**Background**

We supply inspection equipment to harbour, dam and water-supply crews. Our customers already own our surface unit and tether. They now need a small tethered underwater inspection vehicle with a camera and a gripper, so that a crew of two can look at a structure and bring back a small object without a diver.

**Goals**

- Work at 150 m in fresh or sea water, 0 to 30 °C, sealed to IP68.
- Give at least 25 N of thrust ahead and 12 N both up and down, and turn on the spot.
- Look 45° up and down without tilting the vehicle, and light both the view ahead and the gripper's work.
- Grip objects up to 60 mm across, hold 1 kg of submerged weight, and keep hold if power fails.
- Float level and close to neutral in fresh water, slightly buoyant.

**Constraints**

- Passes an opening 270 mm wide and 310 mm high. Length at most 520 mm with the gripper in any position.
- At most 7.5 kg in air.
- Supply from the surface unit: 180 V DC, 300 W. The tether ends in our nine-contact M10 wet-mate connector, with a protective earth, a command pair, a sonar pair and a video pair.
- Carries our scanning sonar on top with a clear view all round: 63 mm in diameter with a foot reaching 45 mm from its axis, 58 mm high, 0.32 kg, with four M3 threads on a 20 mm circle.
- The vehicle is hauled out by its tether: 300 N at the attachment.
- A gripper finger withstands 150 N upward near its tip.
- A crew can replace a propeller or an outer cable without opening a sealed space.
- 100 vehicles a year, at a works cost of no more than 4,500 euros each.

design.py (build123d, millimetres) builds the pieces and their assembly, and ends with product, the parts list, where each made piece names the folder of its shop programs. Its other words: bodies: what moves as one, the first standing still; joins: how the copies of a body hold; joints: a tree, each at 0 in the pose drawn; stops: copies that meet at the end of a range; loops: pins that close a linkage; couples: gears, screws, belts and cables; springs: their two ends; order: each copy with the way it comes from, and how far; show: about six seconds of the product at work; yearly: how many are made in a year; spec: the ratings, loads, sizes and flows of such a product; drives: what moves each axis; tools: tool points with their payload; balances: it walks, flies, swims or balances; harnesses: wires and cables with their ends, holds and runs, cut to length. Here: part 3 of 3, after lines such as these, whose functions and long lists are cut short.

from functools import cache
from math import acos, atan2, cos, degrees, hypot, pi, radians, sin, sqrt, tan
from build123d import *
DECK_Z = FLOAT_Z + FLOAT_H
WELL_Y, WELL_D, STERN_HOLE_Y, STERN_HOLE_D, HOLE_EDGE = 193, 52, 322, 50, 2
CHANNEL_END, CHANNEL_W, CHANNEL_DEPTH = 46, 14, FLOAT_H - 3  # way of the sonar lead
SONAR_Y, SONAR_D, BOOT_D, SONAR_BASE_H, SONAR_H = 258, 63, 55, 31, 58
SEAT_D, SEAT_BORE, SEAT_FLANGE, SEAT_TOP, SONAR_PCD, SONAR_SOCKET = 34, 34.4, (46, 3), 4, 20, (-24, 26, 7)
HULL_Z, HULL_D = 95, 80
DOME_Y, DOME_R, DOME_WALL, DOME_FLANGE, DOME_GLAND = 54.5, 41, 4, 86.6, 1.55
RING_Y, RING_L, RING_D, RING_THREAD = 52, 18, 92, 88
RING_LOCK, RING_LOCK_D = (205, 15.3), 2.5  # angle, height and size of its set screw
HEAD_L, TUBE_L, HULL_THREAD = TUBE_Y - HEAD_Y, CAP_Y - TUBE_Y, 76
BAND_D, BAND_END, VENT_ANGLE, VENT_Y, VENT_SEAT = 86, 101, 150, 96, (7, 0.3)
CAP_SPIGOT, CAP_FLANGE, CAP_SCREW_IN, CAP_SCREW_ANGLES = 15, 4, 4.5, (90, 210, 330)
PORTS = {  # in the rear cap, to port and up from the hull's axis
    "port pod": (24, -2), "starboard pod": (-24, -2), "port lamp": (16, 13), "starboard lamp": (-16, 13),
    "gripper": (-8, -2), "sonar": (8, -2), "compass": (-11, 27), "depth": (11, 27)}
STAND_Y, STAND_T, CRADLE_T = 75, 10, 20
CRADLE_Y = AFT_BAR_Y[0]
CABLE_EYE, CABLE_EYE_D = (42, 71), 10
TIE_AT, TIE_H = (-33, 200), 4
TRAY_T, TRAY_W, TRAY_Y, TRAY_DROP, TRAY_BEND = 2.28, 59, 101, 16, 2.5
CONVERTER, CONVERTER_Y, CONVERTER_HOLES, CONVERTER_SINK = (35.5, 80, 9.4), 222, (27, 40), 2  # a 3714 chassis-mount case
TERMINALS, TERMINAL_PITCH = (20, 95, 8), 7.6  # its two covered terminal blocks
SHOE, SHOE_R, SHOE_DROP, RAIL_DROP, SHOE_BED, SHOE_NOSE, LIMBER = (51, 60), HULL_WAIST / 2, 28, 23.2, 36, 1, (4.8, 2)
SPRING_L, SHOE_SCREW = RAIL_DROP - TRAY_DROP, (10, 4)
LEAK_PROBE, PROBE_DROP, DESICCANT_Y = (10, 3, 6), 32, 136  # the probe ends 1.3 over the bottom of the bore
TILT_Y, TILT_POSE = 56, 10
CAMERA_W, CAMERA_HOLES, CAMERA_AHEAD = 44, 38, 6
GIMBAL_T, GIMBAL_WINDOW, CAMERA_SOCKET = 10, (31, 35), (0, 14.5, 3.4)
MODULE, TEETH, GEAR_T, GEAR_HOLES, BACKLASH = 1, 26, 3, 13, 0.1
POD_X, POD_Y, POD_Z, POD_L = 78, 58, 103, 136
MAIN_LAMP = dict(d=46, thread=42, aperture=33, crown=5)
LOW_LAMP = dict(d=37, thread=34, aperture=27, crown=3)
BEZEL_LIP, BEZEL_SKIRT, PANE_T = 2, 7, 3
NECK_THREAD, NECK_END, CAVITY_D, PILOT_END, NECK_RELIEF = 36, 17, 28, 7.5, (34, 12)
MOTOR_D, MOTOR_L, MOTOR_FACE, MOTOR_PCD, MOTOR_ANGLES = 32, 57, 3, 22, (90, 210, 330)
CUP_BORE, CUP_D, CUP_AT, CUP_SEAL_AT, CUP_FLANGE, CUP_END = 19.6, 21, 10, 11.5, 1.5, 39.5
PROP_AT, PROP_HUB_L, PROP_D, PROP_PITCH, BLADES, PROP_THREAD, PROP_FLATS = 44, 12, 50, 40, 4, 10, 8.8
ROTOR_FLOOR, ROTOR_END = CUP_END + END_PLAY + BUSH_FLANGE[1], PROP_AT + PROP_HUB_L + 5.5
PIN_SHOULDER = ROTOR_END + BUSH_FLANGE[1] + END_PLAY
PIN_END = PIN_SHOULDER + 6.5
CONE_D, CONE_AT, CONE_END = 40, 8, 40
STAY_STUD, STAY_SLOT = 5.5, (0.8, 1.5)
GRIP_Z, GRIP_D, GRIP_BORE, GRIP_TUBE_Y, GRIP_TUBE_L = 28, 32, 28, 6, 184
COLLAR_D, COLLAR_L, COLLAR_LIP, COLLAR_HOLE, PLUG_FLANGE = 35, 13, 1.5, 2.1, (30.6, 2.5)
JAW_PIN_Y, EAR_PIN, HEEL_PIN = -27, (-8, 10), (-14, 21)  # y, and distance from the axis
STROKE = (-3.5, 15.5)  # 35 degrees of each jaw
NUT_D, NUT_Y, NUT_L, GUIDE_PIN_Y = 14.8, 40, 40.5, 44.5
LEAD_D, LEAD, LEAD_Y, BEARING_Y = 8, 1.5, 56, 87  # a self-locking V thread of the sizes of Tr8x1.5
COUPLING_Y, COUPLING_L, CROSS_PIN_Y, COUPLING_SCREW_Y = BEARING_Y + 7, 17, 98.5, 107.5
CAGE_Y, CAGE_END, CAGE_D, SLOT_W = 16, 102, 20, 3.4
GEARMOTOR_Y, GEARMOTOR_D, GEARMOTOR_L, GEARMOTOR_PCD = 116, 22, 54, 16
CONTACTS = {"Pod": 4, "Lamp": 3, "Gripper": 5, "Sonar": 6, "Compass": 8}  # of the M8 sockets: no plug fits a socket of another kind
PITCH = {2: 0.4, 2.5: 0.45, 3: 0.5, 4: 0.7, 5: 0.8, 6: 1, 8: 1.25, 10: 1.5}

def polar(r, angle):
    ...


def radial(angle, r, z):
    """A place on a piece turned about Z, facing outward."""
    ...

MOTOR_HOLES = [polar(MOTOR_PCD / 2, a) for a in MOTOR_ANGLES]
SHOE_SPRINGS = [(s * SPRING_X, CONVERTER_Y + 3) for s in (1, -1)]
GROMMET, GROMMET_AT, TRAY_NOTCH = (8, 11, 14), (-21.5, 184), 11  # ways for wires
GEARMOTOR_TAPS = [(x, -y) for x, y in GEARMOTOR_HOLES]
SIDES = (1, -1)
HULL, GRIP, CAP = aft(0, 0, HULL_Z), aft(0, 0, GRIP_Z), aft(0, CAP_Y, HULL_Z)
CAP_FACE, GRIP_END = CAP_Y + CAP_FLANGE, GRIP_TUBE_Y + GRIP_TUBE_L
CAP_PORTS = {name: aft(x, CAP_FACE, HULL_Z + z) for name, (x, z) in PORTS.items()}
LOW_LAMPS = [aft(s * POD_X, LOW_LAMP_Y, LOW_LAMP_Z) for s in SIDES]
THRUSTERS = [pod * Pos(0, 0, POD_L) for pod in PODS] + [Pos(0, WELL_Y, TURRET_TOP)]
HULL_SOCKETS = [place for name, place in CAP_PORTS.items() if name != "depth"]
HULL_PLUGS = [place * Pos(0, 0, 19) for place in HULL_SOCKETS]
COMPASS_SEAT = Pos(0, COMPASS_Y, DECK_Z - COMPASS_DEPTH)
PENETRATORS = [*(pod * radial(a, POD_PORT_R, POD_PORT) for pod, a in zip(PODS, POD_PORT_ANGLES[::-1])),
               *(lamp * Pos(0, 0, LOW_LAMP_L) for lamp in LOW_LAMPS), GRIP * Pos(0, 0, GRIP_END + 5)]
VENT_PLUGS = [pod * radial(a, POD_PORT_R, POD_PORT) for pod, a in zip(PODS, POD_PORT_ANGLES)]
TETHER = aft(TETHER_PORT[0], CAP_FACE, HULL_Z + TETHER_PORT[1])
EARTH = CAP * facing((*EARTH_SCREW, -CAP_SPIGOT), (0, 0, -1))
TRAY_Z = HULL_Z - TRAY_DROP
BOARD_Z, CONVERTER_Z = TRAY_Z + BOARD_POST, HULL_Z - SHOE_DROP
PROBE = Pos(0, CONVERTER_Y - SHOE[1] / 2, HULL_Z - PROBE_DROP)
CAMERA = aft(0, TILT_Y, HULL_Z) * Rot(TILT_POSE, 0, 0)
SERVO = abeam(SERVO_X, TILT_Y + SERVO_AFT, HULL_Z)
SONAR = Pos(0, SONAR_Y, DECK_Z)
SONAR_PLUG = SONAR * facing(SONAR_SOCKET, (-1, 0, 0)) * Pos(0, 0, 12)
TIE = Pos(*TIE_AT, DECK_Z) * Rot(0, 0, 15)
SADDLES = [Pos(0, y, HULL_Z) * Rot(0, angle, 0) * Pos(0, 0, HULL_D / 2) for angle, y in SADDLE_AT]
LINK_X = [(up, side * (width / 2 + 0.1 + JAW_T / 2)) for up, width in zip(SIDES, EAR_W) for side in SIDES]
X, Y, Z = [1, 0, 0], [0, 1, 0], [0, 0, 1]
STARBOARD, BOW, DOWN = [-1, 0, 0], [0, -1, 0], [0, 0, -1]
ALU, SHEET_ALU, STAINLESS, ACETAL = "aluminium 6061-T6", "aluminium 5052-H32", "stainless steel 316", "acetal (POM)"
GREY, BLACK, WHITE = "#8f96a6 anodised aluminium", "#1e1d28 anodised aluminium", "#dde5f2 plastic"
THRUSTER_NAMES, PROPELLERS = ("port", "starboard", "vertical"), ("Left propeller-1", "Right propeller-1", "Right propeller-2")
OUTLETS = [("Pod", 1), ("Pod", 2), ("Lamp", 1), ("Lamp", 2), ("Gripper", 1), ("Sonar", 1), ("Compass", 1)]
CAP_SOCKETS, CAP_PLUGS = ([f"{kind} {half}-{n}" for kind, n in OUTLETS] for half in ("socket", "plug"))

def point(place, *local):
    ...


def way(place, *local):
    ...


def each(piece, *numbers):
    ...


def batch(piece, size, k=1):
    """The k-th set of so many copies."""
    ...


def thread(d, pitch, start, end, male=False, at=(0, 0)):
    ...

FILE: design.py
def holes(d, places, start, end):
    return [thread(d, PITCH[d], start, end, at=p) for p in places]


THREADS = {
    "Dome ring": [thread(RING_THREAD, 1, RING_L, 5.5)],
    "Camera head": [thread(RING_THREAD, 1, DOME_GLAND, 6.5, True), thread(HULL_THREAD, 1, HEAD_L + 7, HEAD_L + 2, True)],
    "Hull tube": [thread(HULL_THREAD, 1, 0, 7)],
    "Pod": [thread(MAIN_LAMP["thread"], 1, 0, BEZEL_SKIRT - 1.5, True)],
    "Lamp body": [thread(LOW_LAMP["thread"], 1, 0, BEZEL_SKIRT - 1.5, True)],
    "Main bezel": [thread(MAIN_LAMP["thread"], 1, BEZEL_SKIRT, 0)],
    "Low bezel": [thread(LOW_LAMP["thread"], 1, BEZEL_SKIRT, 0)],
    "Adapter": [thread(NECK_THREAD, 1, NECK_END, NECK_RELIEF[1], True)],
    "Cup": [thread(3, PITCH[3], PIN_END, PIN_SHOULDER + 1.4, True)],
    "Tail cone": [thread(NECK_THREAD, 1, CONE_AT, NECK_END + CUP_FLANGE - 2)],
    "Rotor": [thread(PROP_THREAD, 1, ROTOR_END, ROTOR_END - 7, True)],
    "Stay": [thread(3, PITCH[3], -STAY_STUD, -1.4, True)],
    "Gripper tube": [thread(GRIP_D, 1, 0, COLLAR_L - 5, True), thread(GRIP_D, 1, GRIP_TUBE_L, GRIP_TUBE_L - COLLAR_L + 5, True)],
    "Collar": [thread(GRIP_D, 1, COLLAR_L - 4, 0)],
    "Cage": [thread(24, 1, CAGE_END, COUPLING_Y + 1.5)],
    "Motor mount": [thread(24, 1, COUPLING_Y, CAGE_END - 1.5, True)],
    "Lead screw": [thread(LEAD_D, LEAD, LEAD_Y, BEARING_Y - 5, True)],
    "Lead nut": [thread(LEAD_D, LEAD, NUT_Y + NUT_L, LEAD_Y - 4.5)],
}

MADE = [
    ("PP", WHITE, ["Bottom frame", "Port plate", "Starboard plate"]),
    ("foam", "#e3d023 paint", ["Float"]),  # rigid closed-cell PVC foam of 200 kg a cubic metre under polyurethane paint
    ("PVC", "#3c3b52 plastic", ["Deck plug", "Sonar seat"]),
    (ACETAL, "black plastic", ["Stand", "Cradle", "Clamp cap", "Camera bracket", "Camera cradle", "Tilt gear", "Pivot spacer", "Wiper"]),
    (ACETAL, "#8f96a6 plastic", ["Tail cone"]),  # UV-stabilised; no metal here, as it stands in the turning field of the outer magnet
    (ACETAL, "white plastic", ["Reflector", "Tray post"]),
    (ACETAL, "white plastic", ["Bush", "Rod bush"]),  # the PTFE-filled bearing grade
    ("silicone", "white rubber", ["Lamp pad"]),
    ("acrylic", "clear", ["Dome", "Main window", "Low window"]),
    ("resin", "#a3221c plastic", ["Left propeller", "Right propeller"]),
    ("resin", "#3a4356 plastic", ["Duct", "Well duct"]),
    (ALU, GREY, ["Cross rod", "Hull tube", "Turret", "Rear cap", "Pod", "Lamp body", "Main bezel", "Low bezel", "Adapter",
                 "Gripper tube", "Collar", "Gripper cap", "Cage", "Motor mount", "Link"]),
    (ALU, BLACK, ["Camera head", "Dome ring", "Jaw seat", "Jaw plate", "Finger", "Jaw spacer", "Stay"]),
    (ALU, "aluminium", ["Heat shoe"]),
    (SHEET_ALU, "aluminium", ["Tray"]),
    (SHEET_ALU, BLACK, ["Lamp hanger"]),
    (STAINLESS, "stainless steel", ["Ballast", "Cup", "Rotor", "Magnet liner", "Thrust washer", "Lead screw", "Push rod", "Coupling"]),
    ("stainless steel 304", "stainless steel", ["Shoe spring"]),
    ("stainless steel 430", "stainless steel", ["Magnet hub"]),
    ("phosphor bronze", "bronze", ["Lead nut"]),
    ("FR4", "green plastic", ["Control board", "Drive board"]),
    ("FR4", "white plastic", ["LED board"]),
]
# Threads in metal that have no nylon insert are set with threadlocker, except those beside acrylic
# The smooth head, dome ring and bezels stand free when they are fitted, and are tightened with a strap wrench.
FASTENERS = {
    "ISO4762 M5x20": ["Frame screw"], "ISO4762 M4x20": ["Foot screw"], "ISO4762 M4x25": ["Clamp screw"],
    "ISO4762 M3x8": ["Tray screw", "Motor screw"], "ISO4762 M3x10": ["Sonar screw"], "ISO4762 M4x16": ["Anode screw"],
    "ISO4762 M3x16": ["Bracket screw", "Duct screw"], "ISO4762 M2x6": ["Gearmotor screw", "Wiper screw", "Horn screw"],
    "ISO4762 M2x8": ["Servo screw", "Gear screw", "Camera screw"], "ISO4762 M3x6": ["Earth screw"], "ISO7380 M3x6": ["Board screw", "Cage screw"],
    "ISO7380 M3x8": ["Cap screw", "Hanger screw", "Lamp screw", "Stop screw"], "ISO7380 M3x14": ["Upper jaw screw"],
    "ISO7380 M3x16": ["Pod screw"], "ISO7380 M3x12": ["Converter screw", "Ballast screw"], "ISO7380 M3x20": ["Lower jaw screw"],
    "ISO4026 M2.5x6": ["Ring set screw"], "ISO4026 M3x5": ["Coupling set screw"], "ISO4026 M3x6": ["Hub set screw"], "ISO4026 M3x12": ["Post stud"],
    "ISO4026 M2.5x3": ["Cone set screw"], "ISO10511 M3": ["Jaw nut", "Pivot nut", "Pin nut"], "ISO4035 M10x1": ["Propeller nut"],
    "ISO2338 3x20": ["Guide pin"], "ISO2338 3x14": ["Cross pin"], "ISO2338 5x12": ["Hull key"], "ISO2338 2x6": ["Seat key"], "INSERT M3x6": ["Duct insert"],
    "STANDOFF M3x8": ["Board standoff"], "STANDOFF M3x12": ["Bracket standoff"],
}
# The two hull seals are stretched 1% onto their grooves, and are drawn so.
O_RINGS = {"Dome seal": "82x2", "Hull seal": "70x2", "Port seal": "9x1", "Connector seal": "11x1", "Window seal": "27x1.5",
           "Adapter seal": "35.5x1.5", "Cup seal": "25.5x1.5", "Gripper seal": "25.5x1.5", "Rod seal": "9.5x1.5"}
MOTOR = "brushed DC motor 32 x 57, 24 V 60 W, 0.1 N m at 5700 rpm, ball bearings"
GEARMOTOR = "planetary gear motor 22 x 54, 24 V 15 W, 30:1, 0.6 N m at 200 rpm"
TILT_SERVO = "micro servo 5 V, 0.2 N m, metal gears, with horn"
SCANNER = "miniature scanning sonar with its stepper motor, 24 V 4 W, RS-485"
BOARD_CAMERA = "colour board camera 44 x 44, 5 V 1 W, with M12x0.5 lens"
PORT_THREAD = [thread(8, PITCH[8], 0, -7, True)]
UNITS = {
    "Thruster motor": dict(bought=MOTOR, finish="zinc steel", grams=189, threads=holes(3, MOTOR_HOLES, 0, -6)),
    "Motor shaft": dict(bought=MOTOR, finish="steel", grams=11),
    "Gearmotor": dict(bought=GEARMOTOR, finish="zinc steel", grams=89, threads=holes(2, GEARMOTOR_TAPS, 0, -6)),
    "Gearmotor shaft": dict(bought=GEARMOTOR, finish="steel", grams=6),
    "Tilt servo": dict(bought=TILT_SERVO, finish="dark blue plastic", grams=12),
    "Servo horn": dict(bought=TILT_SERVO, finish="aluminium", grams=3, threads=holes(2, [(0, s * GEAR_HOLES / 2) for s in SIDES], 16, 13)),
    "Sonar base": dict(bought=SCANNER, finish="#14161f plastic", grams=240, threads=[
        *holes(3, [polar(SONAR_PCD / 2, 90 * k) for k in range(4)], 0, 8),
        {"male": True, "d": 8, "pitch": 1, "from": list(SONAR_SOCKET), "to": [SONAR_SOCKET[0] - 5, *SONAR_SOCKET[1:]]}]),
    "Sonar boot": dict(bought=SCANNER, finish="#14161f plastic", grams=55),
    "Sonar transducer": dict(bought=SCANNER, finish="brass", grams=25),
    "Camera": dict(bought=BOARD_CAMERA, finish="#3f7a5e plastic", grams=10),
    "Camera lens": dict(bought=BOARD_CAMERA, finish="black plastic", grams=8),
    "Converter": dict(bought="isolated chassis-mount DC-DC converter 95 x 35.5 x 9.4, 180 V to 24 V 500 W, fused, covered screw terminals", finish="aluminium", grams=103),
    "Compass": dict(bought="potted tilt-compensated compass sensor 26 x 10, 5 V 0.2 W, RS-485, 20 bar, with lead", finish="black plastic", grams=9),
    "Leak probe": dict(bought="leak sensor probe with sponge tip, adhesive back and lead", finish="blue plastic", grams=0.5),
    "Anode": dict(bought="zinc anode 18 x 8", material="zinc", finish="zinc"),
    "Inner magnet": dict(bought="NdFeB ring magnet 18.6 x 11 x 14, 8 poles", finish="nickel", grams=18),
    "Outer magnet": dict(bought="NdFeB ring magnet 28 x 24 x 14, 8 poles, epoxy coated", finish="black plastic", grams=20),
    "Bearing outer ring": dict(bought="BEARING 608"),
    "Bearing inner ring": dict(bought="BEARING 608"),
    **{f"{kind} socket": dict(bought=f"underwater bulkhead socket M8, {pins} pins, {4 if pins < 5 else 1.5} A, with leads", material=ALU, finish=BLACK, grams=4,
                              threads=[*PORT_THREAD, thread(8, 1, 12, 7, True)]) for kind, pins in CONTACTS.items()},
    **{f"{kind} plug": dict(bought=f"underwater plug M8, {pins} pins, {4 if pins < 5 else 1.5} A", finish="black plastic", grams=4,
                            threads=[thread(8, 1, -12, -6.5)]) for kind, pins in CONTACTS.items()},
    "Penetrator": dict(bought="cable penetrator M8 with compression gland, 300 m", material=ALU, finish=BLACK, grams=4, threads=PORT_THREAD),
    "Vent plug": dict(bought="vacuum test plug M8", material=ALU, finish=BLACK, grams=2, threads=PORT_THREAD),
    "Depth sensor": dict(bought="pressure sensor M8, 20 bar, 5 V, with leads", material=STAINLESS, finish="stainless steel", grams=9, threads=PORT_THREAD),
    "Tether connector": dict(bought="wet-mate bulkhead connector M10, 9 pins, 300 V 5 A, with leads", finish="black rubber", grams=22,
                             threads=[thread(10, PITCH[10], 0, -7, True)]),
    "Vent screw": dict(bought="self-sealing button head screw M3x6", material=STAINLESS, finish="stainless steel", threads=[thread(3, PITCH[3], 0, -6, True)]),
    "Pivot screw": dict(bought="shoulder screw 4 x 16, M3, A4-70", material=STAINLESS, finish="stainless steel", threads=[thread(3, PITCH[3], -16, -21, True)]),
    "Shoe screw": dict(bought="shoulder screw 4 x 10, M3", material=STAINLESS, finish="stainless steel",
                       threads=[thread(3, PITCH[3], -SHOE_SCREW[0], -sum(SHOE_SCREW), True)]),
    "Tray stop": dict(bought="hexagon spacer M3 x 8", material=STAINLESS, finish="stainless steel", threads=[thread(3, PITCH[3], 0, 8)]),
    "Dog screw": dict(bought="dog point set screw M5x20", material=STAINLESS, finish="stainless steel", threads=[thread(5, PITCH[5], 2.5, 20, True)]),
    "Tilt pin": dict(bought="grooved pin 3 x 16, grooved over its outer third", material=STAINLESS, finish="stainless steel"),
    "Grommet": dict(bought="rubber grommet 8 x 11 x 14", material="rubber NBR", finish="black rubber"),
    "Earth washer": dict(bought="toothed lock washer M3", material=STAINLESS, finish="stainless steel"),
    "Gap pad": dict(bought="soft thermal gap pad 52 x 12 x 6.5, 5 W/m K", material="silicone", finish="grey rubber", grams=11),
    "Tether eye": dict(bought="eye bolt M6x10", material=STAINLESS, finish="stainless steel", threads=[thread(6, PITCH[6], 0, -10, True)]),
    "Desiccant": dict(bought="silica gel sachet 5 g", finish="white plastic", grams=5),
    "Tie mount": dict(bought="adhesive cable tie mount 12 x 12", material="PA6", finish="white plastic", grams=0.4),
    "Tie saddle": dict(bought="bonded cable tie mount 12 x 12 for pipes", material="PA6", finish="black plastic", grams=0.4),
}

pieces = {name: {"folder": name.lower().replace(" ", "_"), "material": material, "finish": finish} for material, finish, names in MADE for name in names}
pieces |= {name: {"bought": size, "material": STAINLESS, "finish": "stainless steel"} for size, names in FASTENERS.items() for name in names}
pieces |= {name: {"bought": f"ORING {size}", "material": "rubber NBR"} for name, size in O_RINGS.items()} | UNITS
pieces["Upper jaw screw"]["finish"] = pieces["Clamp screw"]["finish"] = "blackened steel"
for name, cut in THREADS.items():
    pieces[name]["threads"] = cut


# ---------------------------------------------------------------- order of assembly
def put(names, source=None, travel=30, **more):
    step = {"put": [names] if isinstance(names, str) else names, **more}
    return step | {"from": source, "travel": travel} if source else step


def group(name, *steps):
    return {"group": name, "steps": list(steps)}


def port_steps(fitted, seal, place):
    return [put(f"Port seal-{seal}", way(place)), put(fitted, way(place))]


def penetrator_steps(k):
    return port_steps(f"Penetrator-{k}", len(HULL_SOCKETS) + k, PENETRATORS[k - 1])


def thruster_groups(k):
    """The drive is sealed and locked on the bench; duct and rotor come and go without opening it."""
    place = THRUSTERS[k - 1]
    wet, dry = way(place), way(place, *DOWN)
    return [
        group(f"cup {k}", put(f"Cup-{k}"), put(f"Cup seal-{k}", dry)),
        group(f"drive {k}", put(f"Adapter-{k}"), put([f"Thruster motor-{k}", f"Motor shaft-{k}"], dry, 50), put(batch("Motor screw", 3, k), wet),
              put(f"Magnet hub-{k}", wet), put(f"Hub set screw-{k}", way(place, *X)), put(f"Inner magnet-{k}", wet), put(f"@cup {k}", wet, 35),
              put(f"Tail cone-{k}", wet, 70), put(f"Cone set screw-{k}", way(place, *X)), put(f"Adapter seal-{k}", dry, 70)),
        group(f"rotor {k}", put(f"Rotor-{k}"), put(f"Bush-{2 * k - 1}", dry, 50), put(f"Outer magnet-{k}", dry), put(f"Magnet liner-{k}", dry),
              put(PROPELLERS[k - 1], wet), put(f"Propeller nut-{k}", wet), put(f"Bush-{2 * k}", wet))]


def thruster_steps(k):
    wet = way(THRUSTERS[k - 1])
    return [put(f"@drive {k}", wet, 80), put(f"Duct-{k}" if k < 3 else "Well duct-1", wet, 80), put(batch("Duct screw", 3, k), wet, 100),
            put(f"@rotor {k}", wet, 80), put(f"Thrust washer-{k}", wet, 40), put(f"Pin nut-{k}", wet, 40)]


def lamp_steps(k, size, n):
    return [put(name, BOW) for name in (f"LED board-{k}", f"Lamp pad-{k}", f"Reflector-{k}", f"Window seal-{k}", f"{size} window-{n}", f"{size} bezel-{n}")]

def pod_groups(k):
    return [
        group(f"low lamp {k}", put(f"Lamp body-{k}"), *penetrator_steps(2 + k)),
        group(f"pod {k}", put(f"Pod-{k}"), *penetrator_steps(k), *port_steps(f"Vent plug-{k}", 12 + k, VENT_PLUGS[k - 1]),
              put(f"Lamp hanger-{k}", DOWN), put(batch("Hanger screw", 2, k), DOWN), put(f"@low lamp {k}", DOWN, 40), put(batch("Lamp screw", 2, k), Y))]


def pivot_steps(*numbers):
    return [put(each("Pivot screw", *numbers), X), put(each("Pivot nut", *numbers), STARBOARD)]


LOOK = way(CAMERA, *DOWN)
STANDOFFS = batch("Board standoff", 8) + batch("Bracket standoff", 3)
order = [
    *thruster_groups(1), *thruster_groups(2), *thruster_groups(3), *pod_groups(1), *pod_groups(2),
    group("camera", put("Camera bracket-1"), put(["Tilt servo-1", "Servo horn-1"], X, 40), put(batch("Servo screw", 2), X),
          put("Camera cradle-1", BOW), put("Tilt pin-1", X), put("Tilt pin-2", STARBOARD), put("Tilt gear-1", X), put("Tilt gear-2", X),
          put(batch("Gear screw", 2) + batch("Horn screw", 2), X), put(["Camera-1", "Camera lens-1"], LOOK), put(batch("Camera screw", 4), LOOK)),
    group("tray", put("Tray-1"), put(STANDOFFS, DOWN), put(["Grommet-1", *batch("Tray stop", 2)], Z), put(batch("Stop screw", 2), DOWN)),
    group("converter", put("Heat shoe-1"), put("Converter-1", Z), put(batch("Converter screw", 4), Z), put("Leak probe-1", BOW)),
    group("electronics", put("Rear cap-1"), put("Tether eye-1", Y), put([*batch("Port seal", 7), "Port seal-15", "Connector seal-1"], Y),
          put([*CAP_SOCKETS, "Depth sensor-1", "Tether connector-1"], Y), put("Anode-1", Y), put("Anode screw-1", Y), put(["Hull seal-2", "Earth washer-1"], BOW),
          put("Earth screw-1", BOW), put("@tray", BOW), put(batch("Tray screw", 2), BOW), put([*batch("Shoe spring", 2), "Desiccant-1"], DOWN), put("@converter", DOWN),
          put([*batch("Shoe screw", 2), "Gap pad-1"], Z), put(["Control board-1", "Drive board-1"], Z),
          put(batch("Board screw", 6) + batch("Post stud", 2), Z), put(batch("Tray post", 2), Z), put("@camera", Z, 50), put(batch("Bracket screw", 3), Z)),
    group("spindle", put("Lead screw-1"), put(["Bearing outer ring-1", "Bearing inner ring-1"], Y), put("Coupling-1", Y), put("Cross pin-1", Z)),
    group("upper jaw", put("Finger-1"), put("Jaw plate-1", X), put("Jaw plate-2", STARBOARD),
          put(batch("Upper jaw screw", 2), X), put(batch("Jaw nut", 2), STARBOARD)),
    group("lower jaw", put("Jaw spacer-1"), put("Finger-2", X), put("Finger-3", STARBOARD), put("Jaw plate-3", X), put("Jaw plate-4", STARBOARD),
          put(batch("Lower jaw screw", 2), X), put(batch("Jaw nut", 2, 2), STARBOARD)),
    group("jaw seat", put("Jaw seat-1"), put("Rod seal-1", Y), put("Gripper seal-1", Y), put("Seat key-1", DOWN),
          put("Rod bush-1", BOW), put("Wiper-1", BOW), put(batch("Wiper screw", 4), BOW)),
    group("gripper cap", put("Gripper cap-1"), put("Gripper seal-2", BOW), *penetrator_steps(5)),
    group("gripper", put("Motor mount-1"), put(["Gearmotor-1", "Gearmotor shaft-1"], Y), put(batch("Gearmotor screw", 3), BOW),
          put("@spindle", BOW), put("Coupling set screw-1", STARBOARD), put("Lead nut-1", BOW), put("Cage-1", BOW, 80), put("@jaw seat", BOW),
          put("Cage screw-1", STARBOARD), put("Cage screw-2", X),
          put("Push rod-1", BOW, 80), put("Guide pin-1", Z), put("Gripper tube-1", Y, 190), put("Collar-1", BOW, 60),
          put("@upper jaw", BOW, 50), put("@lower jaw", DOWN, 40), put("Link-1", X), put("Link-2", STARBOARD), put(each("Link", 3, 4), DOWN),
          put("Pivot spacer-1", X), put("Pivot spacer-2", STARBOARD), put("Pivot spacer-3", DOWN), *pivot_steps(1, 2, 3, 4, 5)),
    group("float", put("Float-1"), put(batch("Cross rod", 2), X, 230), put("Compass-1", Z),
          put(["Deck plug-1", "Tie mount-1"], Z), put("Sonar seat-1", DOWN, 70), put(["Sonar base-1", "Sonar boot-1", "Sonar transducer-1"], Z),
          put(batch("Sonar screw", 4), DOWN, 80)),
    put("Hull tube-1"), put("Turret-1", Z), *[put(f"Tie saddle-{k}", way(place)) for k, place in enumerate(SADDLES, 1)],
    group("head", put("Camera head-1"), put("Hull seal-1", Y), put("Vent screw-1", way(HULL * radial(VENT_ANGLE, 0, 0)))),
    put("@head", BOW), put("@electronics", Y, 290),
    *[put(f"Cap screw-{k}", way(CAP * radial(a, 0, 0))) for k, a in enumerate(CAP_SCREW_ANGLES, 1)],
    group("cradle", put("Cradle-1"), put("Hull key-1", Z)),
    put("@cradle", DOWN, 50), put("Stand-1", DOWN, 50), put(batch("Clamp cap", 2), Z, 50), put(batch("Clamp screw", 4), Z, 50),
    put("@pod 1", [0.4, 0, 1], 60), put("@pod 2", [-0.4, 0, 1], 60), put(batch("Pod screw", 4), DOWN),
    put("@gripper", DOWN, 50), put("Bottom frame-1", DOWN), put(batch("Foot screw", 4), DOWN), put("Dog screw-1", STARBOARD),
    put(batch("Ballast", 3), DOWN), put(batch("Ballast screw", 6), DOWN), put("@gripper cap", Y), put("Collar-2", Y, 40),
    *thruster_steps(1), *thruster_steps(2), *thruster_steps(3),
    *lamp_steps(1, "Main", 1), *lamp_steps(2, "Main", 2), *lamp_steps(3, "Low", 1), *lamp_steps(4, "Low", 2),
    *[put(name, path=[[0, -45, 0], [0, -60, 60]]) for name in ("Dome seal-1", "Dome-1", "Dome ring-1")],
    put("Ring set screw-1", way(HULL * radial(RING_LOCK[0], 0, 0)), 10),
    put(batch("Duct insert", 2), Z), put("@float", Z, 60), put("Sonar plug-2", STARBOARD), put(CAP_PLUGS, Y),
    put("Port plate-1", X), put(batch("Frame screw", 6), X), put("Starboard plate-1", STARBOARD), put(batch("Frame screw", 6, 2), STARBOARD),
    put(batch("Stay", 2), Z, 100),
]

# ---------------------------------------------------------------- bodies, joins and joints
bodies = {
    "frame": ["Bottom frame-1"],
    "camera": ["Camera cradle-1", "Camera-1", "Camera lens-1", "Tilt gear-1", *batch("Tilt pin", 2), *batch("Gear screw", 2), *batch("Camera screw", 4)],
    "servo horn": ["Servo horn-1", "Tilt gear-2", *batch("Horn screw", 2)],
    "transducer": ["Sonar transducer-1"],
    "spindle": ["Lead screw-1", "Bearing inner ring-1", "Coupling-1", "Cross pin-1", "Coupling set screw-1", "Gearmotor shaft-1"],
    "rod": ["Push rod-1", "Lead nut-1", "Guide pin-1", "Pivot screw-1", "Pivot nut-1"],
    "upper jaw": [*batch("Jaw plate", 2), "Finger-1", *batch("Upper jaw screw", 2), *batch("Jaw nut", 2), "Pivot screw-4", "Pivot nut-4"],
    "lower jaw": [*batch("Jaw plate", 2, 2), "Finger-2", "Finger-3", "Jaw spacer-1", *batch("Lower jaw screw", 2), *batch("Jaw nut", 2, 2),
                  "Pivot screw-5", "Pivot nut-5", "Pivot spacer-3"],
}
joins = [
    ["Turret-1", "Hull tube-1", "weld"], ["Compass-1", "Float-1", "glue"], ["Deck plug-1", "Float-1", "glue"], ["Sonar seat-1", "Float-1", "glue"],
    ["Clamp cap-1", "Camera head-1", "clamp"], ["Clamp cap-2", "Hull tube-1", "clamp"],
    *[[saddle, "Hull tube-1", "glue"] for saddle in batch("Tie saddle", len(SADDLES))],
    *[[post, "Tray-1", "press"] for post in STANDOFFS],  # clinched
    *[[pin, "Camera cradle-1", "press"] for pin in batch("Tilt pin", 2)],
    ["Duct insert-1", "Duct-1", "glue"], ["Duct insert-2", "Duct-2", "glue"],  # epoxy keys into their knurl; resin doesn't melt
    ["Camera lens-1", "Camera-1", "glue"],
    ["Tie mount-1", "Float-1", "glue"], ["Desiccant-1", "Tray-1", "glue"], ["Gap pad-1", "Tray-1", "glue"],
    ["Leak probe-1", "Heat shoe-1", "glue"],  # these four by their adhesive backs
    ["Cross pin-1", "Coupling-1", "press"], ["Guide pin-1", "Lead nut-1", "press"], ["Hull key-1", "Cradle-1", "press"],
    ["Seat key-1", "Jaw seat-1", "press"], ["Rod bush-1", "Jaw seat-1", "press"],
]
joints = [
    {"name": "camera tilt", "type": "hinge", "on": "frame", "moves": "camera", "at": point(CAMERA), "axis": STARBOARD, "range": [-50 - TILT_POSE, 50 - TILT_POSE]},
    {"name": "tilt servo", "type": "hinge", "on": "frame", "moves": "servo horn", "at": point(SERVO), "axis": STARBOARD},
    {"name": "sonar scan", "type": "hinge", "on": "frame", "moves": "transducer", "at": point(SONAR, 0, 0, SONAR_BASE_H), "axis": Z},
    {"name": "grip", "type": "slide", "on": "frame", "moves": "rod", "at": point(GRIP, 0, 0, CAGE_Y), "axis": BOW, "range": list(STROKE)},
    {"name": "lead screw", "type": "hinge", "on": "frame", "moves": "spindle", "at": point(GRIP, 0, 0, BEARING_Y), "axis": Y},
    *[{"name": jaw, "type": "hinge", "on": "rod", "moves": jaw, "at": point(GRIP, 0, 0, JAW_PIN_Y), "axis": axis}
      for jaw, axis in (("upper jaw", STARBOARD), ("lower jaw", X))],
]
drives = [
    {"joint": "camera tilt", "by": ["Tilt servo-1", "Servo horn-1"], "rated": 0.08, "peak": 0.2, "speed": 30},
    {"joint": "sonar scan", "by": ["Sonar base-1", "Sonar transducer-1"], "rated": 0.005, "peak": 0.01, "speed": 90},
    {"joint": "grip", "by": ["Gearmotor-1", "Gearmotor shaft-1"], "rated": 400, "peak": 400, "speed": 5},
]
loops = []
for k, (up, x) in enumerate(LINK_X, 1):
    bodies[f"link {k}"] = [f"Link-{k}"]
    joints.append({"name": f"link {k}", "type": "hinge", "on": "frame", "moves": f"link {k}", "at": [x, EAR_PIN[0], GRIP_Z + up * EAR_PIN[1]], "axis": X})
    loops.append({"between": [f"link {k}", "upper jaw" if up > 0 else "lower jaw"], "at": [x, HEEL_PIN[0], GRIP_Z + up * HEEL_PIN[1]], "axis": X})
for k, (side, place, blades) in enumerate(zip(THRUSTER_NAMES, THRUSTERS, PROPELLERS), 1):
    name = f"{side} propeller"  # shaft and rotor are two bodies that the magnets lock together through the cup's wall
    bodies[name] = [blades, *batch("Bush", 2, k), *[f"{piece}-{k}" for piece in (
        "Rotor", "Outer magnet", "Magnet liner", "Propeller nut", "Inner magnet", "Magnet hub", "Hub set screw", "Motor shaft")]]
    joins += [*[[bush, f"Rotor-{k}", "press"] for bush in batch("Bush", 2, k)], [f"Outer magnet-{k}", f"Rotor-{k}", "glue"],
              [f"Magnet liner-{k}", f"Outer magnet-{k}", "glue"], [f"Inner magnet-{k}", f"Magnet hub-{k}", "glue"]]
    joints.append({"name": name, "type": "hinge", "on": "frame", "moves": name, "at": point(place, 0, 0, PROP_AT), "axis": way(place)})
    drives.append({"joint": name, "by": [f"Thruster motor-{k}", f"Motor shaft-{k}"], "rated": 0.1, "peak": 0.11, "speed": 5700 * 6})  # peak: the bridge's 3.3 A

# ---------------------------------------------------------------- wiring
LAMP_NETS = ["+24V_AUX", "LAMP_RETURN"]
CAMERA_NETS, SERVO_NETS = ["+5V", "GND", "VIDEO", "GND"], ["GND", "+5V", "TILT"]
VIDEO_NETS, LEAK_NETS, BUS_NETS, SONAR_NETS = ["VIDEO_A", "VIDEO_B"], ["LEAK", "GND"], ["BUS_A", "BUS_B"], ["SONAR_A", "SONAR_B"]
SOCKETS = {  # on the drive board: series, place, nets
    "J2": ("Nano-Fit", (21, 14.5), ["PORT_A", "PORT_B", *LAMP_NETS]), "J3": ("Nano-Fit", (-21, 14.5), ["STBD_A", "STBD_B", *LAMP_NETS]),
    "J4": ("Nano-Fit", (9.5, 14.5), ["VERT_A", "VERT_B"]), "J5": ("XH", (-9.5, 14.5), ["GRIP_A", "GRIP_B"]),
    "J6": ("ZH", (17.2, 26), LAMP_NETS), "J7": ("ZH", (-17.2, 26), LAMP_NETS),
    "J8": ("PH", (8.6, 26), ["+24V_AUX", "GND", *SONAR_NETS]), "J9": ("PH", (0, 14.5), ["+5V", "GND", "DEPTH"]),
    "J10": ("ZH", (-1.6, 26), BUS_NETS + SONAR_NETS), "J12": ("PicoBlade", (-10.2, 26), ["+5V", "GND", *BUS_NETS])}
MOTORS = ("STBD", "GRIP", "VERT", "PORT")
LINK_NETS = ["+24V_AUX", "GND", *BUS_NETS, "+5V", "ARMED", "FAULT", "GND",
             *[f"{motor}_{line}" for motor in MOTORS for line in ("PWM", "DIR", "AMPS")], "DEPTH", "LAMP_PWM"]
CABLE_D, WIRED, CABLED = 4.8, "Board screw-1", "Ballast screw-1"
TOLD_APART = "by its number of pins; port and starboard, which are wired alike, by a red and a green sleeve"
MOTOR_AMPS, LAMP_AMPS, GRIP_AMPS, SONAR_AMPS, SIGNAL_AMPS = 3.3, 0.15, 0.56, 0.2, 0.05
POD_AMPS = [MOTOR_AMPS] * 2 + [LAMP_AMPS] * 2
CORES = {"_A": "brown", "_B": "blue", "AUX": "red", "+5V": "red", "RETURN": "black", "GND": "black", "VIDEO": "yellow", "": "white"}


def colour(net):
    return next(shade for ending, shade in CORES.items() if net.endswith(ending))


def wires(nets, start, end, size, amps, first=1):
    """One wire for each net, from that pin of the start onward to the pins of the end."""
    return [[net, f"{start}.{first + k}", f"{end}.{k + 1}", f"{size} {colour(net)}", amps] for k, net in enumerate(nets)]


def cable(kind, nets, amps, start, end):
    """Thruster motor cores are 0.34 mm2, all others 0.14."""
    return {"kind": f"{kind} PUR cable", "d": CABLE_D, "from": start, "to": end,
            "cores": [[net, str(k), str(k), f"{colour(net)} {gauge(load)}", load] for k, (net, load) in enumerate(zip(nets, amps), 1)]}


def gauge(amps):
    return "0.34 mm2" if amps > 1 else "0.14 mm2"


def plug(ref, threaded=True, board="Drive board-1"):
    """A lead that is threaded through the rear cap gets its housing afterward."""
    return {"board": board, "ref": ref, "fitted_in_place": threaded, "keyed": TOLD_APART}


def hull_plug(k):
    return {"on": CAP_SOCKETS[k - 1], "drawn": CAP_PLUGS[k - 1], "by": f"M8 {CONTACTS[OUTLETS[k - 1][0]]}",
            "at": point(HULL_PLUGS[k - 1]), "out": Y, "keyed": TOLD_APART}


def inline(by, at, out, mates, **more):
    return {"by": by, "at": at, "out": out, "row": Z, "mates": mates, **more}


def gland(k):
    return {"by": f"Penetrator-{k}", "at": point(PENETRATORS[k - 1], 0, 0, 3), "along": way(PENETRATORS[k - 1])}


def jacket_end(k, inside=8):
    return {"by": "strip", "at": point(PENETRATORS[k - 1], 0, 0, -inside), "along": way(PENETRATORS[k - 1])}


def hull_tie(k, cables=1):
    return {"tie": f"Tie saddle-{k}", "at": point(SADDLES[k - 1], 0, 0, TIE_H + 0.2 + cables * CABLE_D / 2), "along": Y}


def motor_tags(copy, back, d, out=DOWN):
    return {"on": copy, "by": "solder", "at": point(back, 0, 0, -2), "out": way(back, *out), "row": way(back, *Y), "pitch": d / 2}


def leads(copy, at, out):
    return {"on": copy, "by": "lead", "at": at, "out": out}


def tether_leads(x, y):
    return leads("Tether connector-1", point(TETHER, x, y, -7), BOW)


def converter_terminals(end):
    return {"on": "Converter-1", "by": "ferrule", "at": [0, CONVERTER_Y + end * TERMINALS[1] / 2, CONVERTER_Z + CONVERTER[2] / 2],
            "out": [0, end, 0], "row": X, "pitch": TERMINAL_PITCH}


def coil(side, z, r, start, end, quarters, x=POD_X):
    """Slack that lets a unit be plugged outside its housing."""
    return [[side * (x - polar(r, 90 * k)[0]), start + (end - start) * (k - 1) / (quarters - 1), z + polar(r, 90 * k)[1]] for k in range(1, quarters + 1)]


MOTOR_BACKS = [place * Pos(0, 0, MOTOR_FACE - MOTOR_L) for place in THRUSTERS]


def socket_harness(k, ref, amps, length):
    """The leads of the k-th socket of the rear cap, to the drive board."""
    return {"name": f"{list(PORTS)[k - 1].capitalize()} socket", "after": WIRED, "runs": [["plug", length, "socket"]],
            "ends": {"plug": plug(ref), "socket": leads(CAP_SOCKETS[k - 1], point(HULL_SOCKETS[k - 1], 0, 0, -7), BOW)},
            "wires": [[net, f"plug.{n}", f"socket.{n}", f"{gauge(load)} {colour(net)}", load] for n, (net, load) in enumerate(zip(SOCKETS[ref][2], amps), 1)]}


def motor_lead(name, tags, end, run, nets, size, amps):
    """Soldered to the motor and sleeved on the bench; it ends in a latching plug."""
    return {"name": f"{name} motor", "after": tags["on"], "ends": {"motor": tags, "plug": end},
            "runs": [["motor", *run, "plug"]], "wires": wires(nets, "plug", "motor", f"{size} silicone", amps)}


def side_harnesses(k):
    """One cable to the pod, for its motor and its lamp, and one to the low lamp. The motor's plug lies in the lamp barrel and reaches out of either end."""
    s, nets, name = SIDES[k - 1], SOCKETS[f"J{k + 1}"][2], THRUSTER_NAMES[k - 1].capitalize()
    joint = [s * (POD_X + 11), POD_Y + 33, POD_Z]
    return [
        {"name": name, "after": CABLED,
         "ends": {"pod plug": hull_plug(k), "pod": jacket_end(k), "lamp plug": hull_plug(k + 2), "lamp": jacket_end(k + 2, 7),
                  "motor": inline("Nano-Fit 1x2", joint, BOW, f"{name} motor.plug", fitted_in_place=True, after=f"@drive {k}"),
                  "main lamp": plug("J1", board=f"LED board-{k}"), "low lamp": plug("J1", board=f"LED board-{k + 2}")},
         "holds": {"pod gland": gland(k), "lamp gland": gland(k + 2), "aft tie": hull_tie(2 * k - 1, 2), "fore tie": hull_tie(2 * k, 2)},
         "runs": [["pod plug", 114, [s * 31, 346, 77], [s * 36, 322, 57], "aft tie", 65, "fore tie", 128,
                   [s * CABLE_EYE[0], CRADLE_Y + CRADLE_T / 2, CABLE_EYE[1]], "pod gland", 11, "pod"],
                  ["pod", 85, [s * (POD_X - 4), 104, POD_Z - 5], [s * (POD_X - 8), 80, POD_Z - 8], [s * (POD_X + 3), 72, POD_Z - 7], "motor"],
                  ["pod", 110, *coil(s, POD_Z, 8, 108, 74, 5), "main lamp"],
                  ["lamp plug", 114, [s * 22, 347, 86], [s * 28, 320, 60], "aft tie"],
                  ["fore tie", 116, [s * 58, 172, 54], "lamp gland", 10, "lamp", 50,
                   *[point(LOW_LAMPS[k - 1], *polar(r, a), 11) for r, a in ((8, 20), (12, 75), (12, 130))], "low lamp"]],
         "cables": [cable("4x0.34", nets, POD_AMPS, "pod plug", "pod"), cable("2x0.14", LAMP_NETS, POD_AMPS[2:], "lamp plug", "lamp")],
         "wires": [*wires(nets[:2], "pod", "motor", gauge(MOTOR_AMPS), MOTOR_AMPS), *wires(LAMP_NETS, "pod", "main lamp", gauge(LAMP_AMPS), LAMP_AMPS, 3),
                   *wires(LAMP_NETS, "lamp", "low lamp", gauge(LAMP_AMPS), LAMP_AMPS)]},
        motor_lead(name, motor_tags(f"Thruster motor-{k}", MOTOR_BACKS[k - 1], MOTOR_D), inline("Nano-Fit 1x2", joint, Y, f"{name}.motor", after=f"@drive {k}"),
                   [90, *coil(s, POD_Z, 11, 131, 125, 5)], nets[:2], "AWG22", MOTOR_AMPS)]


GRIP_JOINT, VERTICAL_JOINT = [8, GRIP_END - 13, GRIP_Z], [27, WELL_Y + 10, HULL_Z + 2]

# Rails: 180 V, 1.7 A from the surface supply, whose latching stop switch cuts it, by the tether to the converter.
#   The tether's earth core ends on its own screw in the rear cap; beyond the hull there is only the converter's isolated 24 V.
#   +24V from the converter (20 A) by the Power harness and fuse F1: 11.5 A with every drive at its limit.
#   The controller holds the four motors to 10 A together, and so this rail to 11 A.
#   +24V_AUX, 1.5 A behind F2. +5V, 1 A from U2 of the control board.
# Port, starboard and vertical motor (3 A, limited to 3.3 A, fused at 4 A): bridges U1, U2, U3 of the drive board, by the harnesses of those names.
# Gripper motor (limited to 0.56 A, which is 400 N on the rod; fused at 1 A): bridge U4, Gripper harness.
#   The controller reads all four currents and the bridges' fault line, and stops a fouled motor. The bridges sleep when no commands come.
# Four lamps (0.15 A each): switch Q1, Port and Starboard harnesses. Sonar (0.2 A): +24V_AUX and a pair of its own in the tether.
# Camera, tilt servo, depth sensor and leak probe: +5V and the control board, by their own leads; the Link joins the two boards.
# The seven outer cables unplug at the rear cap. With float and vertical thruster lifted and that motor unplugged, the cap draws out with the whole tray.
harnesses = [
    socket_harness(1, "J2", POD_AMPS, 55), socket_harness(2, "J3", POD_AMPS, 55),
    socket_harness(3, "J6", POD_AMPS[2:], 42), socket_harness(4, "J7", POD_AMPS[2:], 42),
    socket_harness(5, "J5", [GRIP_AMPS] * 2, 55), socket_harness(6, "J8", [SONAR_AMPS] * 4, 42), socket_harness(7, "J12", [SIGNAL_AMPS] * 4, 50),
    *side_harnesses(1), *side_harnesses(2),
    {"name": "Gripper", "after": CABLED,
     "ends": {"plug": hull_plug(5), "cap": jacket_end(5),
              "motor": inline("PicoBlade 2", GRIP_JOINT, Z, "Gripper motor.plug", row=X, fitted_in_place=True, after="@gripper cap")},
     "holds": {"tie": hull_tie(5), "gland": gland(5)},
     "runs": [["plug", 116, [-13, 345, 72], "tie", 89, "gland", 11, "cap", 35, [-7, GRIP_END - 8, GRIP_Z + 2], [0, GRIP_END - 9, GRIP_Z + 9], "motor"]],
     "cables": [cable("2x0.14", SOCKETS["J5"][2], [GRIP_AMPS] * 2, "plug", "cap")], "wires": wires(SOCKETS["J5"][2], "cap", "motor", gauge(GRIP_AMPS), GRIP_AMPS)},
    motor_lead("Gripper", motor_tags("Gearmotor-1", GRIP * Pos(0, 0, GEARMOTOR_Y + GEARMOTOR_L) * Rot(180, 0, 0), GEARMOTOR_D),
               inline("PicoBlade 2", GRIP_JOINT, DOWN, "Gripper.motor", row=X, after="@gripper cap"),
               [35, [-8, GRIP_END - 13, GRIP_Z - 2], [0, GRIP_END - 13, GRIP_Z - 11]], SOCKETS["J5"][2], "AWG26", GRIP_AMPS),
    {"name": "Sonar", "after": "@float",
     "ends": {"plug": hull_plug(6), "sonar": {"on": "Sonar base-1", "drawn": "Sonar plug-2", "by": f"M8 {CONTACTS['Sonar']}", "at": point(SONAR_PLUG), "out": STARBOARD}},
     "holds": {"aft tie": hull_tie(6), "fore tie": hull_tie(7),
               "channel": {"by": "glue", "on": "Float-1", "at": [CHANNEL_END - CABLE_D / 2 - 0.1, WELL_Y, DECK_Z - 30], "along": Z},
               "deck tie": {"tie": "Tie mount-1", "at": point(TIE, 0, 0, TIE_H + CABLE_D / 2), "along": way(TIE, *Y)}},
     "runs": [["plug", 106, [10, 344, 112], [22, 322, 131], "aft tie", 50, "fore tie", 93, [39, 207, 145], "channel", 108,
               [20, 191, DECK_Z - 5], [-16, 184, DECK_Z + 1], "deck tie", 106, [-42, 237, DECK_Z + 7], [-53, 267, DECK_Z + 6], "sonar"]],
     "cables": [cable("4x0.14 twisted", SOCKETS["J8"][2], [SONAR_AMPS] * 4, "plug", "sonar")]},
    {"name": "Compass", "after": "@float", "ends": {"plug": hull_plug(7), "compass": leads("Compass-1", point(COMPASS_SEAT), DOWN)},
     "holds": {"aft tie": hull_tie(8), "fore tie": hull_tie(9)},
     "runs": [["plug", 108, [-24, 347, 126], [-44, 326, 130], "aft tie", 107, "fore tie", 124, [-26, 146, 136], [-3, 131, 160], "compass"]],
     "cables": [cable("4x0.14 twisted", SOCKETS["J12"][2], [SIGNAL_AMPS] * 4, "plug", "compass")]},
    {"name": "Vertical", "after": WIRED,
     "ends": {"plug": plug("J4", False), "motor": inline("Nano-Fit 1x2", VERTICAL_JOINT, Y, "Vertical motor.plug", after="@drive 3")},
     "runs": [["plug", 100, [2, 246, 122], [8, 228, 120], [24, 230, 106], "motor"]], "wires": wires(SOCKETS["J4"][2], "plug", "motor", "AWG22 silicone", MOTOR_AMPS)},
    motor_lead("Vertical", motor_tags("Thruster motor-3", MOTOR_BACKS[2], MOTOR_D, X), inline("Nano-Fit 1x2", VERTICAL_JOINT, BOW, "Vertical.motor", after="@drive 3"),
               [60, [20, 191, 84], [27, 180, 88]], SOCKETS["J4"][2], "AWG22", MOTOR_AMPS),
    {"name": "Supply", "after": WIRED, "ends": {"connector": tether_leads(0, -2.3), "converter": converter_terminals(1)},
     "runs": [{"via": ["connector", 25, "converter"], "cover": "orange sleeve"}],
     "wires": [["+180V", "connector.1", "converter.1", "AWG24 600 V orange", 1.7], ["0V", "connector.2", "converter.2", "AWG24 600 V violet", 1.7]]},
    {"name": "Earth", "after": WIRED,
     "ends": {"connector": tether_leads(0, 3.6), "lug": {"on": "Earth screw-1", "by": "ring M3", "at": point(EARTH), "out": DOWN, "row": BOW}},
     "runs": [["connector", 52, [0, 282, 84], "lug"]], "wires": [["PE", "connector.1", "lug.1", "AWG22 green-yellow"]]},
    {"name": "Tether", "after": WIRED, "ends": {"connector": tether_leads(-2, 1.4), "plug": plug("J10")},
     "runs": [["connector", 62, [2, 280, 84], [0, 279, 100], "plug"]],
     "cables": [{"kind": "2x0.08 twisted pair", "d": 1.5, "from": "connector", "to": "plug",
                 "cores": [[net, str(pin), str(pin), colour(net), SIGNAL_AMPS] for pin, net in enumerate(nets, first)]}
                for first, nets in ((1, BUS_NETS), (3, SONAR_NETS))]},
    {"name": "Video", "after": WIRED, "ends": {"connector": tether_leads(2.8, 2), "plug": plug("J5", board="Control board-1")},
     "holds": {name: {"by": "tape", "on": "Tray-1", "at": [1.5 - TRAY_W / 2, y, TRAY_Z + TRAY_T + 1], "along": Y} for name, y in (("aft", 260), ("fore", 200))},
     "runs": [{"via": ["connector", 65, [-6, 279, 83], [-24, 278, 84], "aft", 60, "fore", 65, [-31, 180, 92], [-28, 160, 104], "plug"], "cover": "twisted"}],
     "wires": wires(VIDEO_NETS, "plug", "connector", "AWG28", SIGNAL_AMPS)},
    {"name": "Power", "after": WIRED, "ends": {"converter": converter_terminals(-1), "plug": plug("J1", False)},
     "runs": [["converter", 120, [-9, 160, 71], [-19, 170, 70], [*GROMMET_AT, TRAY_Z], [-22, 198, 108], [-17, 208, 120], "plug"]],
     "wires": [["GND", "converter.1", "plug.1", "AWG16 silicone black", 11.5], ["+24V_IN", "converter.2", "plug.2", "AWG16 silicone red", 11.5]]},
    {"name": "Leak", "after": WIRED,
     "ends": {"probe": leads("Leak probe-1", point(PROBE, 0, -LEAK_PROBE[1], 0), BOW), "plug": {"board": "Control board-1", "ref": "J6"}},
     "runs": [["probe", 95, [-10, 182, 64], [GROMMET_AT[0], GROMMET_AT[1] + 2, TRAY_Z], [-16, 178, 104], "plug"]], "wires": wires(LEAK_NETS, "plug", "probe", "AWG30", 0.01)},
    {"name": "Link", "after": WIRED, "ends": {"drive": plug("J11", False), "control": {"board": "Control board-1", "ref": "J1"}},
     "runs": [["drive", 80, [21, 205, 108], [21, 180, 108], "control"]], "wires": wires(LINK_NETS, "drive", "control", "AWG28", 0.2)},
    {"name": "Depth", "after": WIRED, "ends": {"plug": plug("J9"), "sensor": leads("Depth sensor-1", point(CAP_PORTS["depth"], 0, 0, -7), BOW)},
     "runs": [["plug", 58, "sensor"]], "wires": wires(SOCKETS["J9"][2], "plug", "sensor", "AWG28", 0.01)},
    {"name": "Camera", "after": "Bracket screw-1",
     "ends": {"plug": {"board": "Control board-1", "ref": "J2"},
              "camera": {"on": "Camera-1", "by": "PicoBlade 4", "at": point(CAMERA * Pos(0, 0, -CAMERA_AHEAD), *CAMERA_SOCKET), "out": way(CAMERA), "row": X}},
     "runs": [{"via": ["plug", 92, [-6, 112, 116], [-10, 85, 114], "camera"], "cover": "twisted"}], "wires": wires(CAMERA_NETS, "plug", "camera", "AWG30 silicone", 0.2)},
    {"name": "Servo", "after": "Bracket screw-1",
     "ends": {"plug": {"board": "Control board-1", "ref": "J3"}, "servo": leads("Tilt servo-1", point(SERVO, 16.8, 5.2, -10), Y)},
     "runs": [{"via": ["plug", 45, "servo"], "cover": "bonded"}], "wires": wires(SERVO_NETS, "plug", "servo", "AWG28", 0.4)},
]

product = {
    "name": "Small inspection ROV with gripper",
    "yearly": 100,
    "pieces": pieces,
    "bodies": bodies,
    "joins": joins,
    "joints": joints,
    "loops": loops,
    "couples": [{"follows": "tilt servo", "drive": "camera tilt", "ratio": -1, "between": ["Tilt gear-2", "Tilt gear-1"]},
                {"follows": "lead screw", "drive": "grip", "ratio": 360 / LEAD, "between": ["Lead screw-1", "Lead nut-1"]}],
    "stops": [{"joint": "grip", "at": end, "between": ["Guide pin-1", "Cage-1"]} for end in STROKE],
    "springs": [{"copy": f"Shoe spring-{k}", "from": ["frame", [x, y, HULL_Z - RAIL_DROP]], "to": ["frame", [x, y, TRAY_Z]]}
                for k, (x, y) in enumerate(SHOE_SPRINGS, 1)],
    "drives": drives,
    "tools": [{"on": "Finger-2", "at": point(GRIP, 0, 0, JAW_PIN_Y - 58), "payload_kg": 1}],
    "balances": True,
    "harnesses": harnesses,
    "order": order,
    "show": [
        {"light": True, "seconds": 0.5},
        {"move": {"port propeller": 720, "starboard propeller": -720, "sonar scan": 135, "camera tilt": 30}, "seconds": 1.5},
        {"move": {"vertical propeller": 1080, "sonar scan": 360, "camera tilt": -45, "grip": STROKE[1]}, "seconds": 3},
        {"move": {"port propeller": 0, "starboard propeller": 0, "vertical propeller": 0, "sonar scan": 630, "camera tilt": 0, "grip": 0}, "seconds": 3}],
    "spec": {"grams": 6620, "volts": 180, "watts": 300, "ip": 68,
             "work": [{"drive": "grip", "by": "motor", "out": "upper jaw", "travel": 35, "newtons": 50 * 60, "rated": 400}],
             "loads": [{"on": "Tether eye-1", "newtons": 300, "way": [0, 0.85, 0.53]},  # hauled out, it hangs bow down
                       {"on": "Finger-1", "newtons": 150, "way": Z, "at": point(GRIP, 0, 5, JAW_PIN_Y - 60)}]},
}
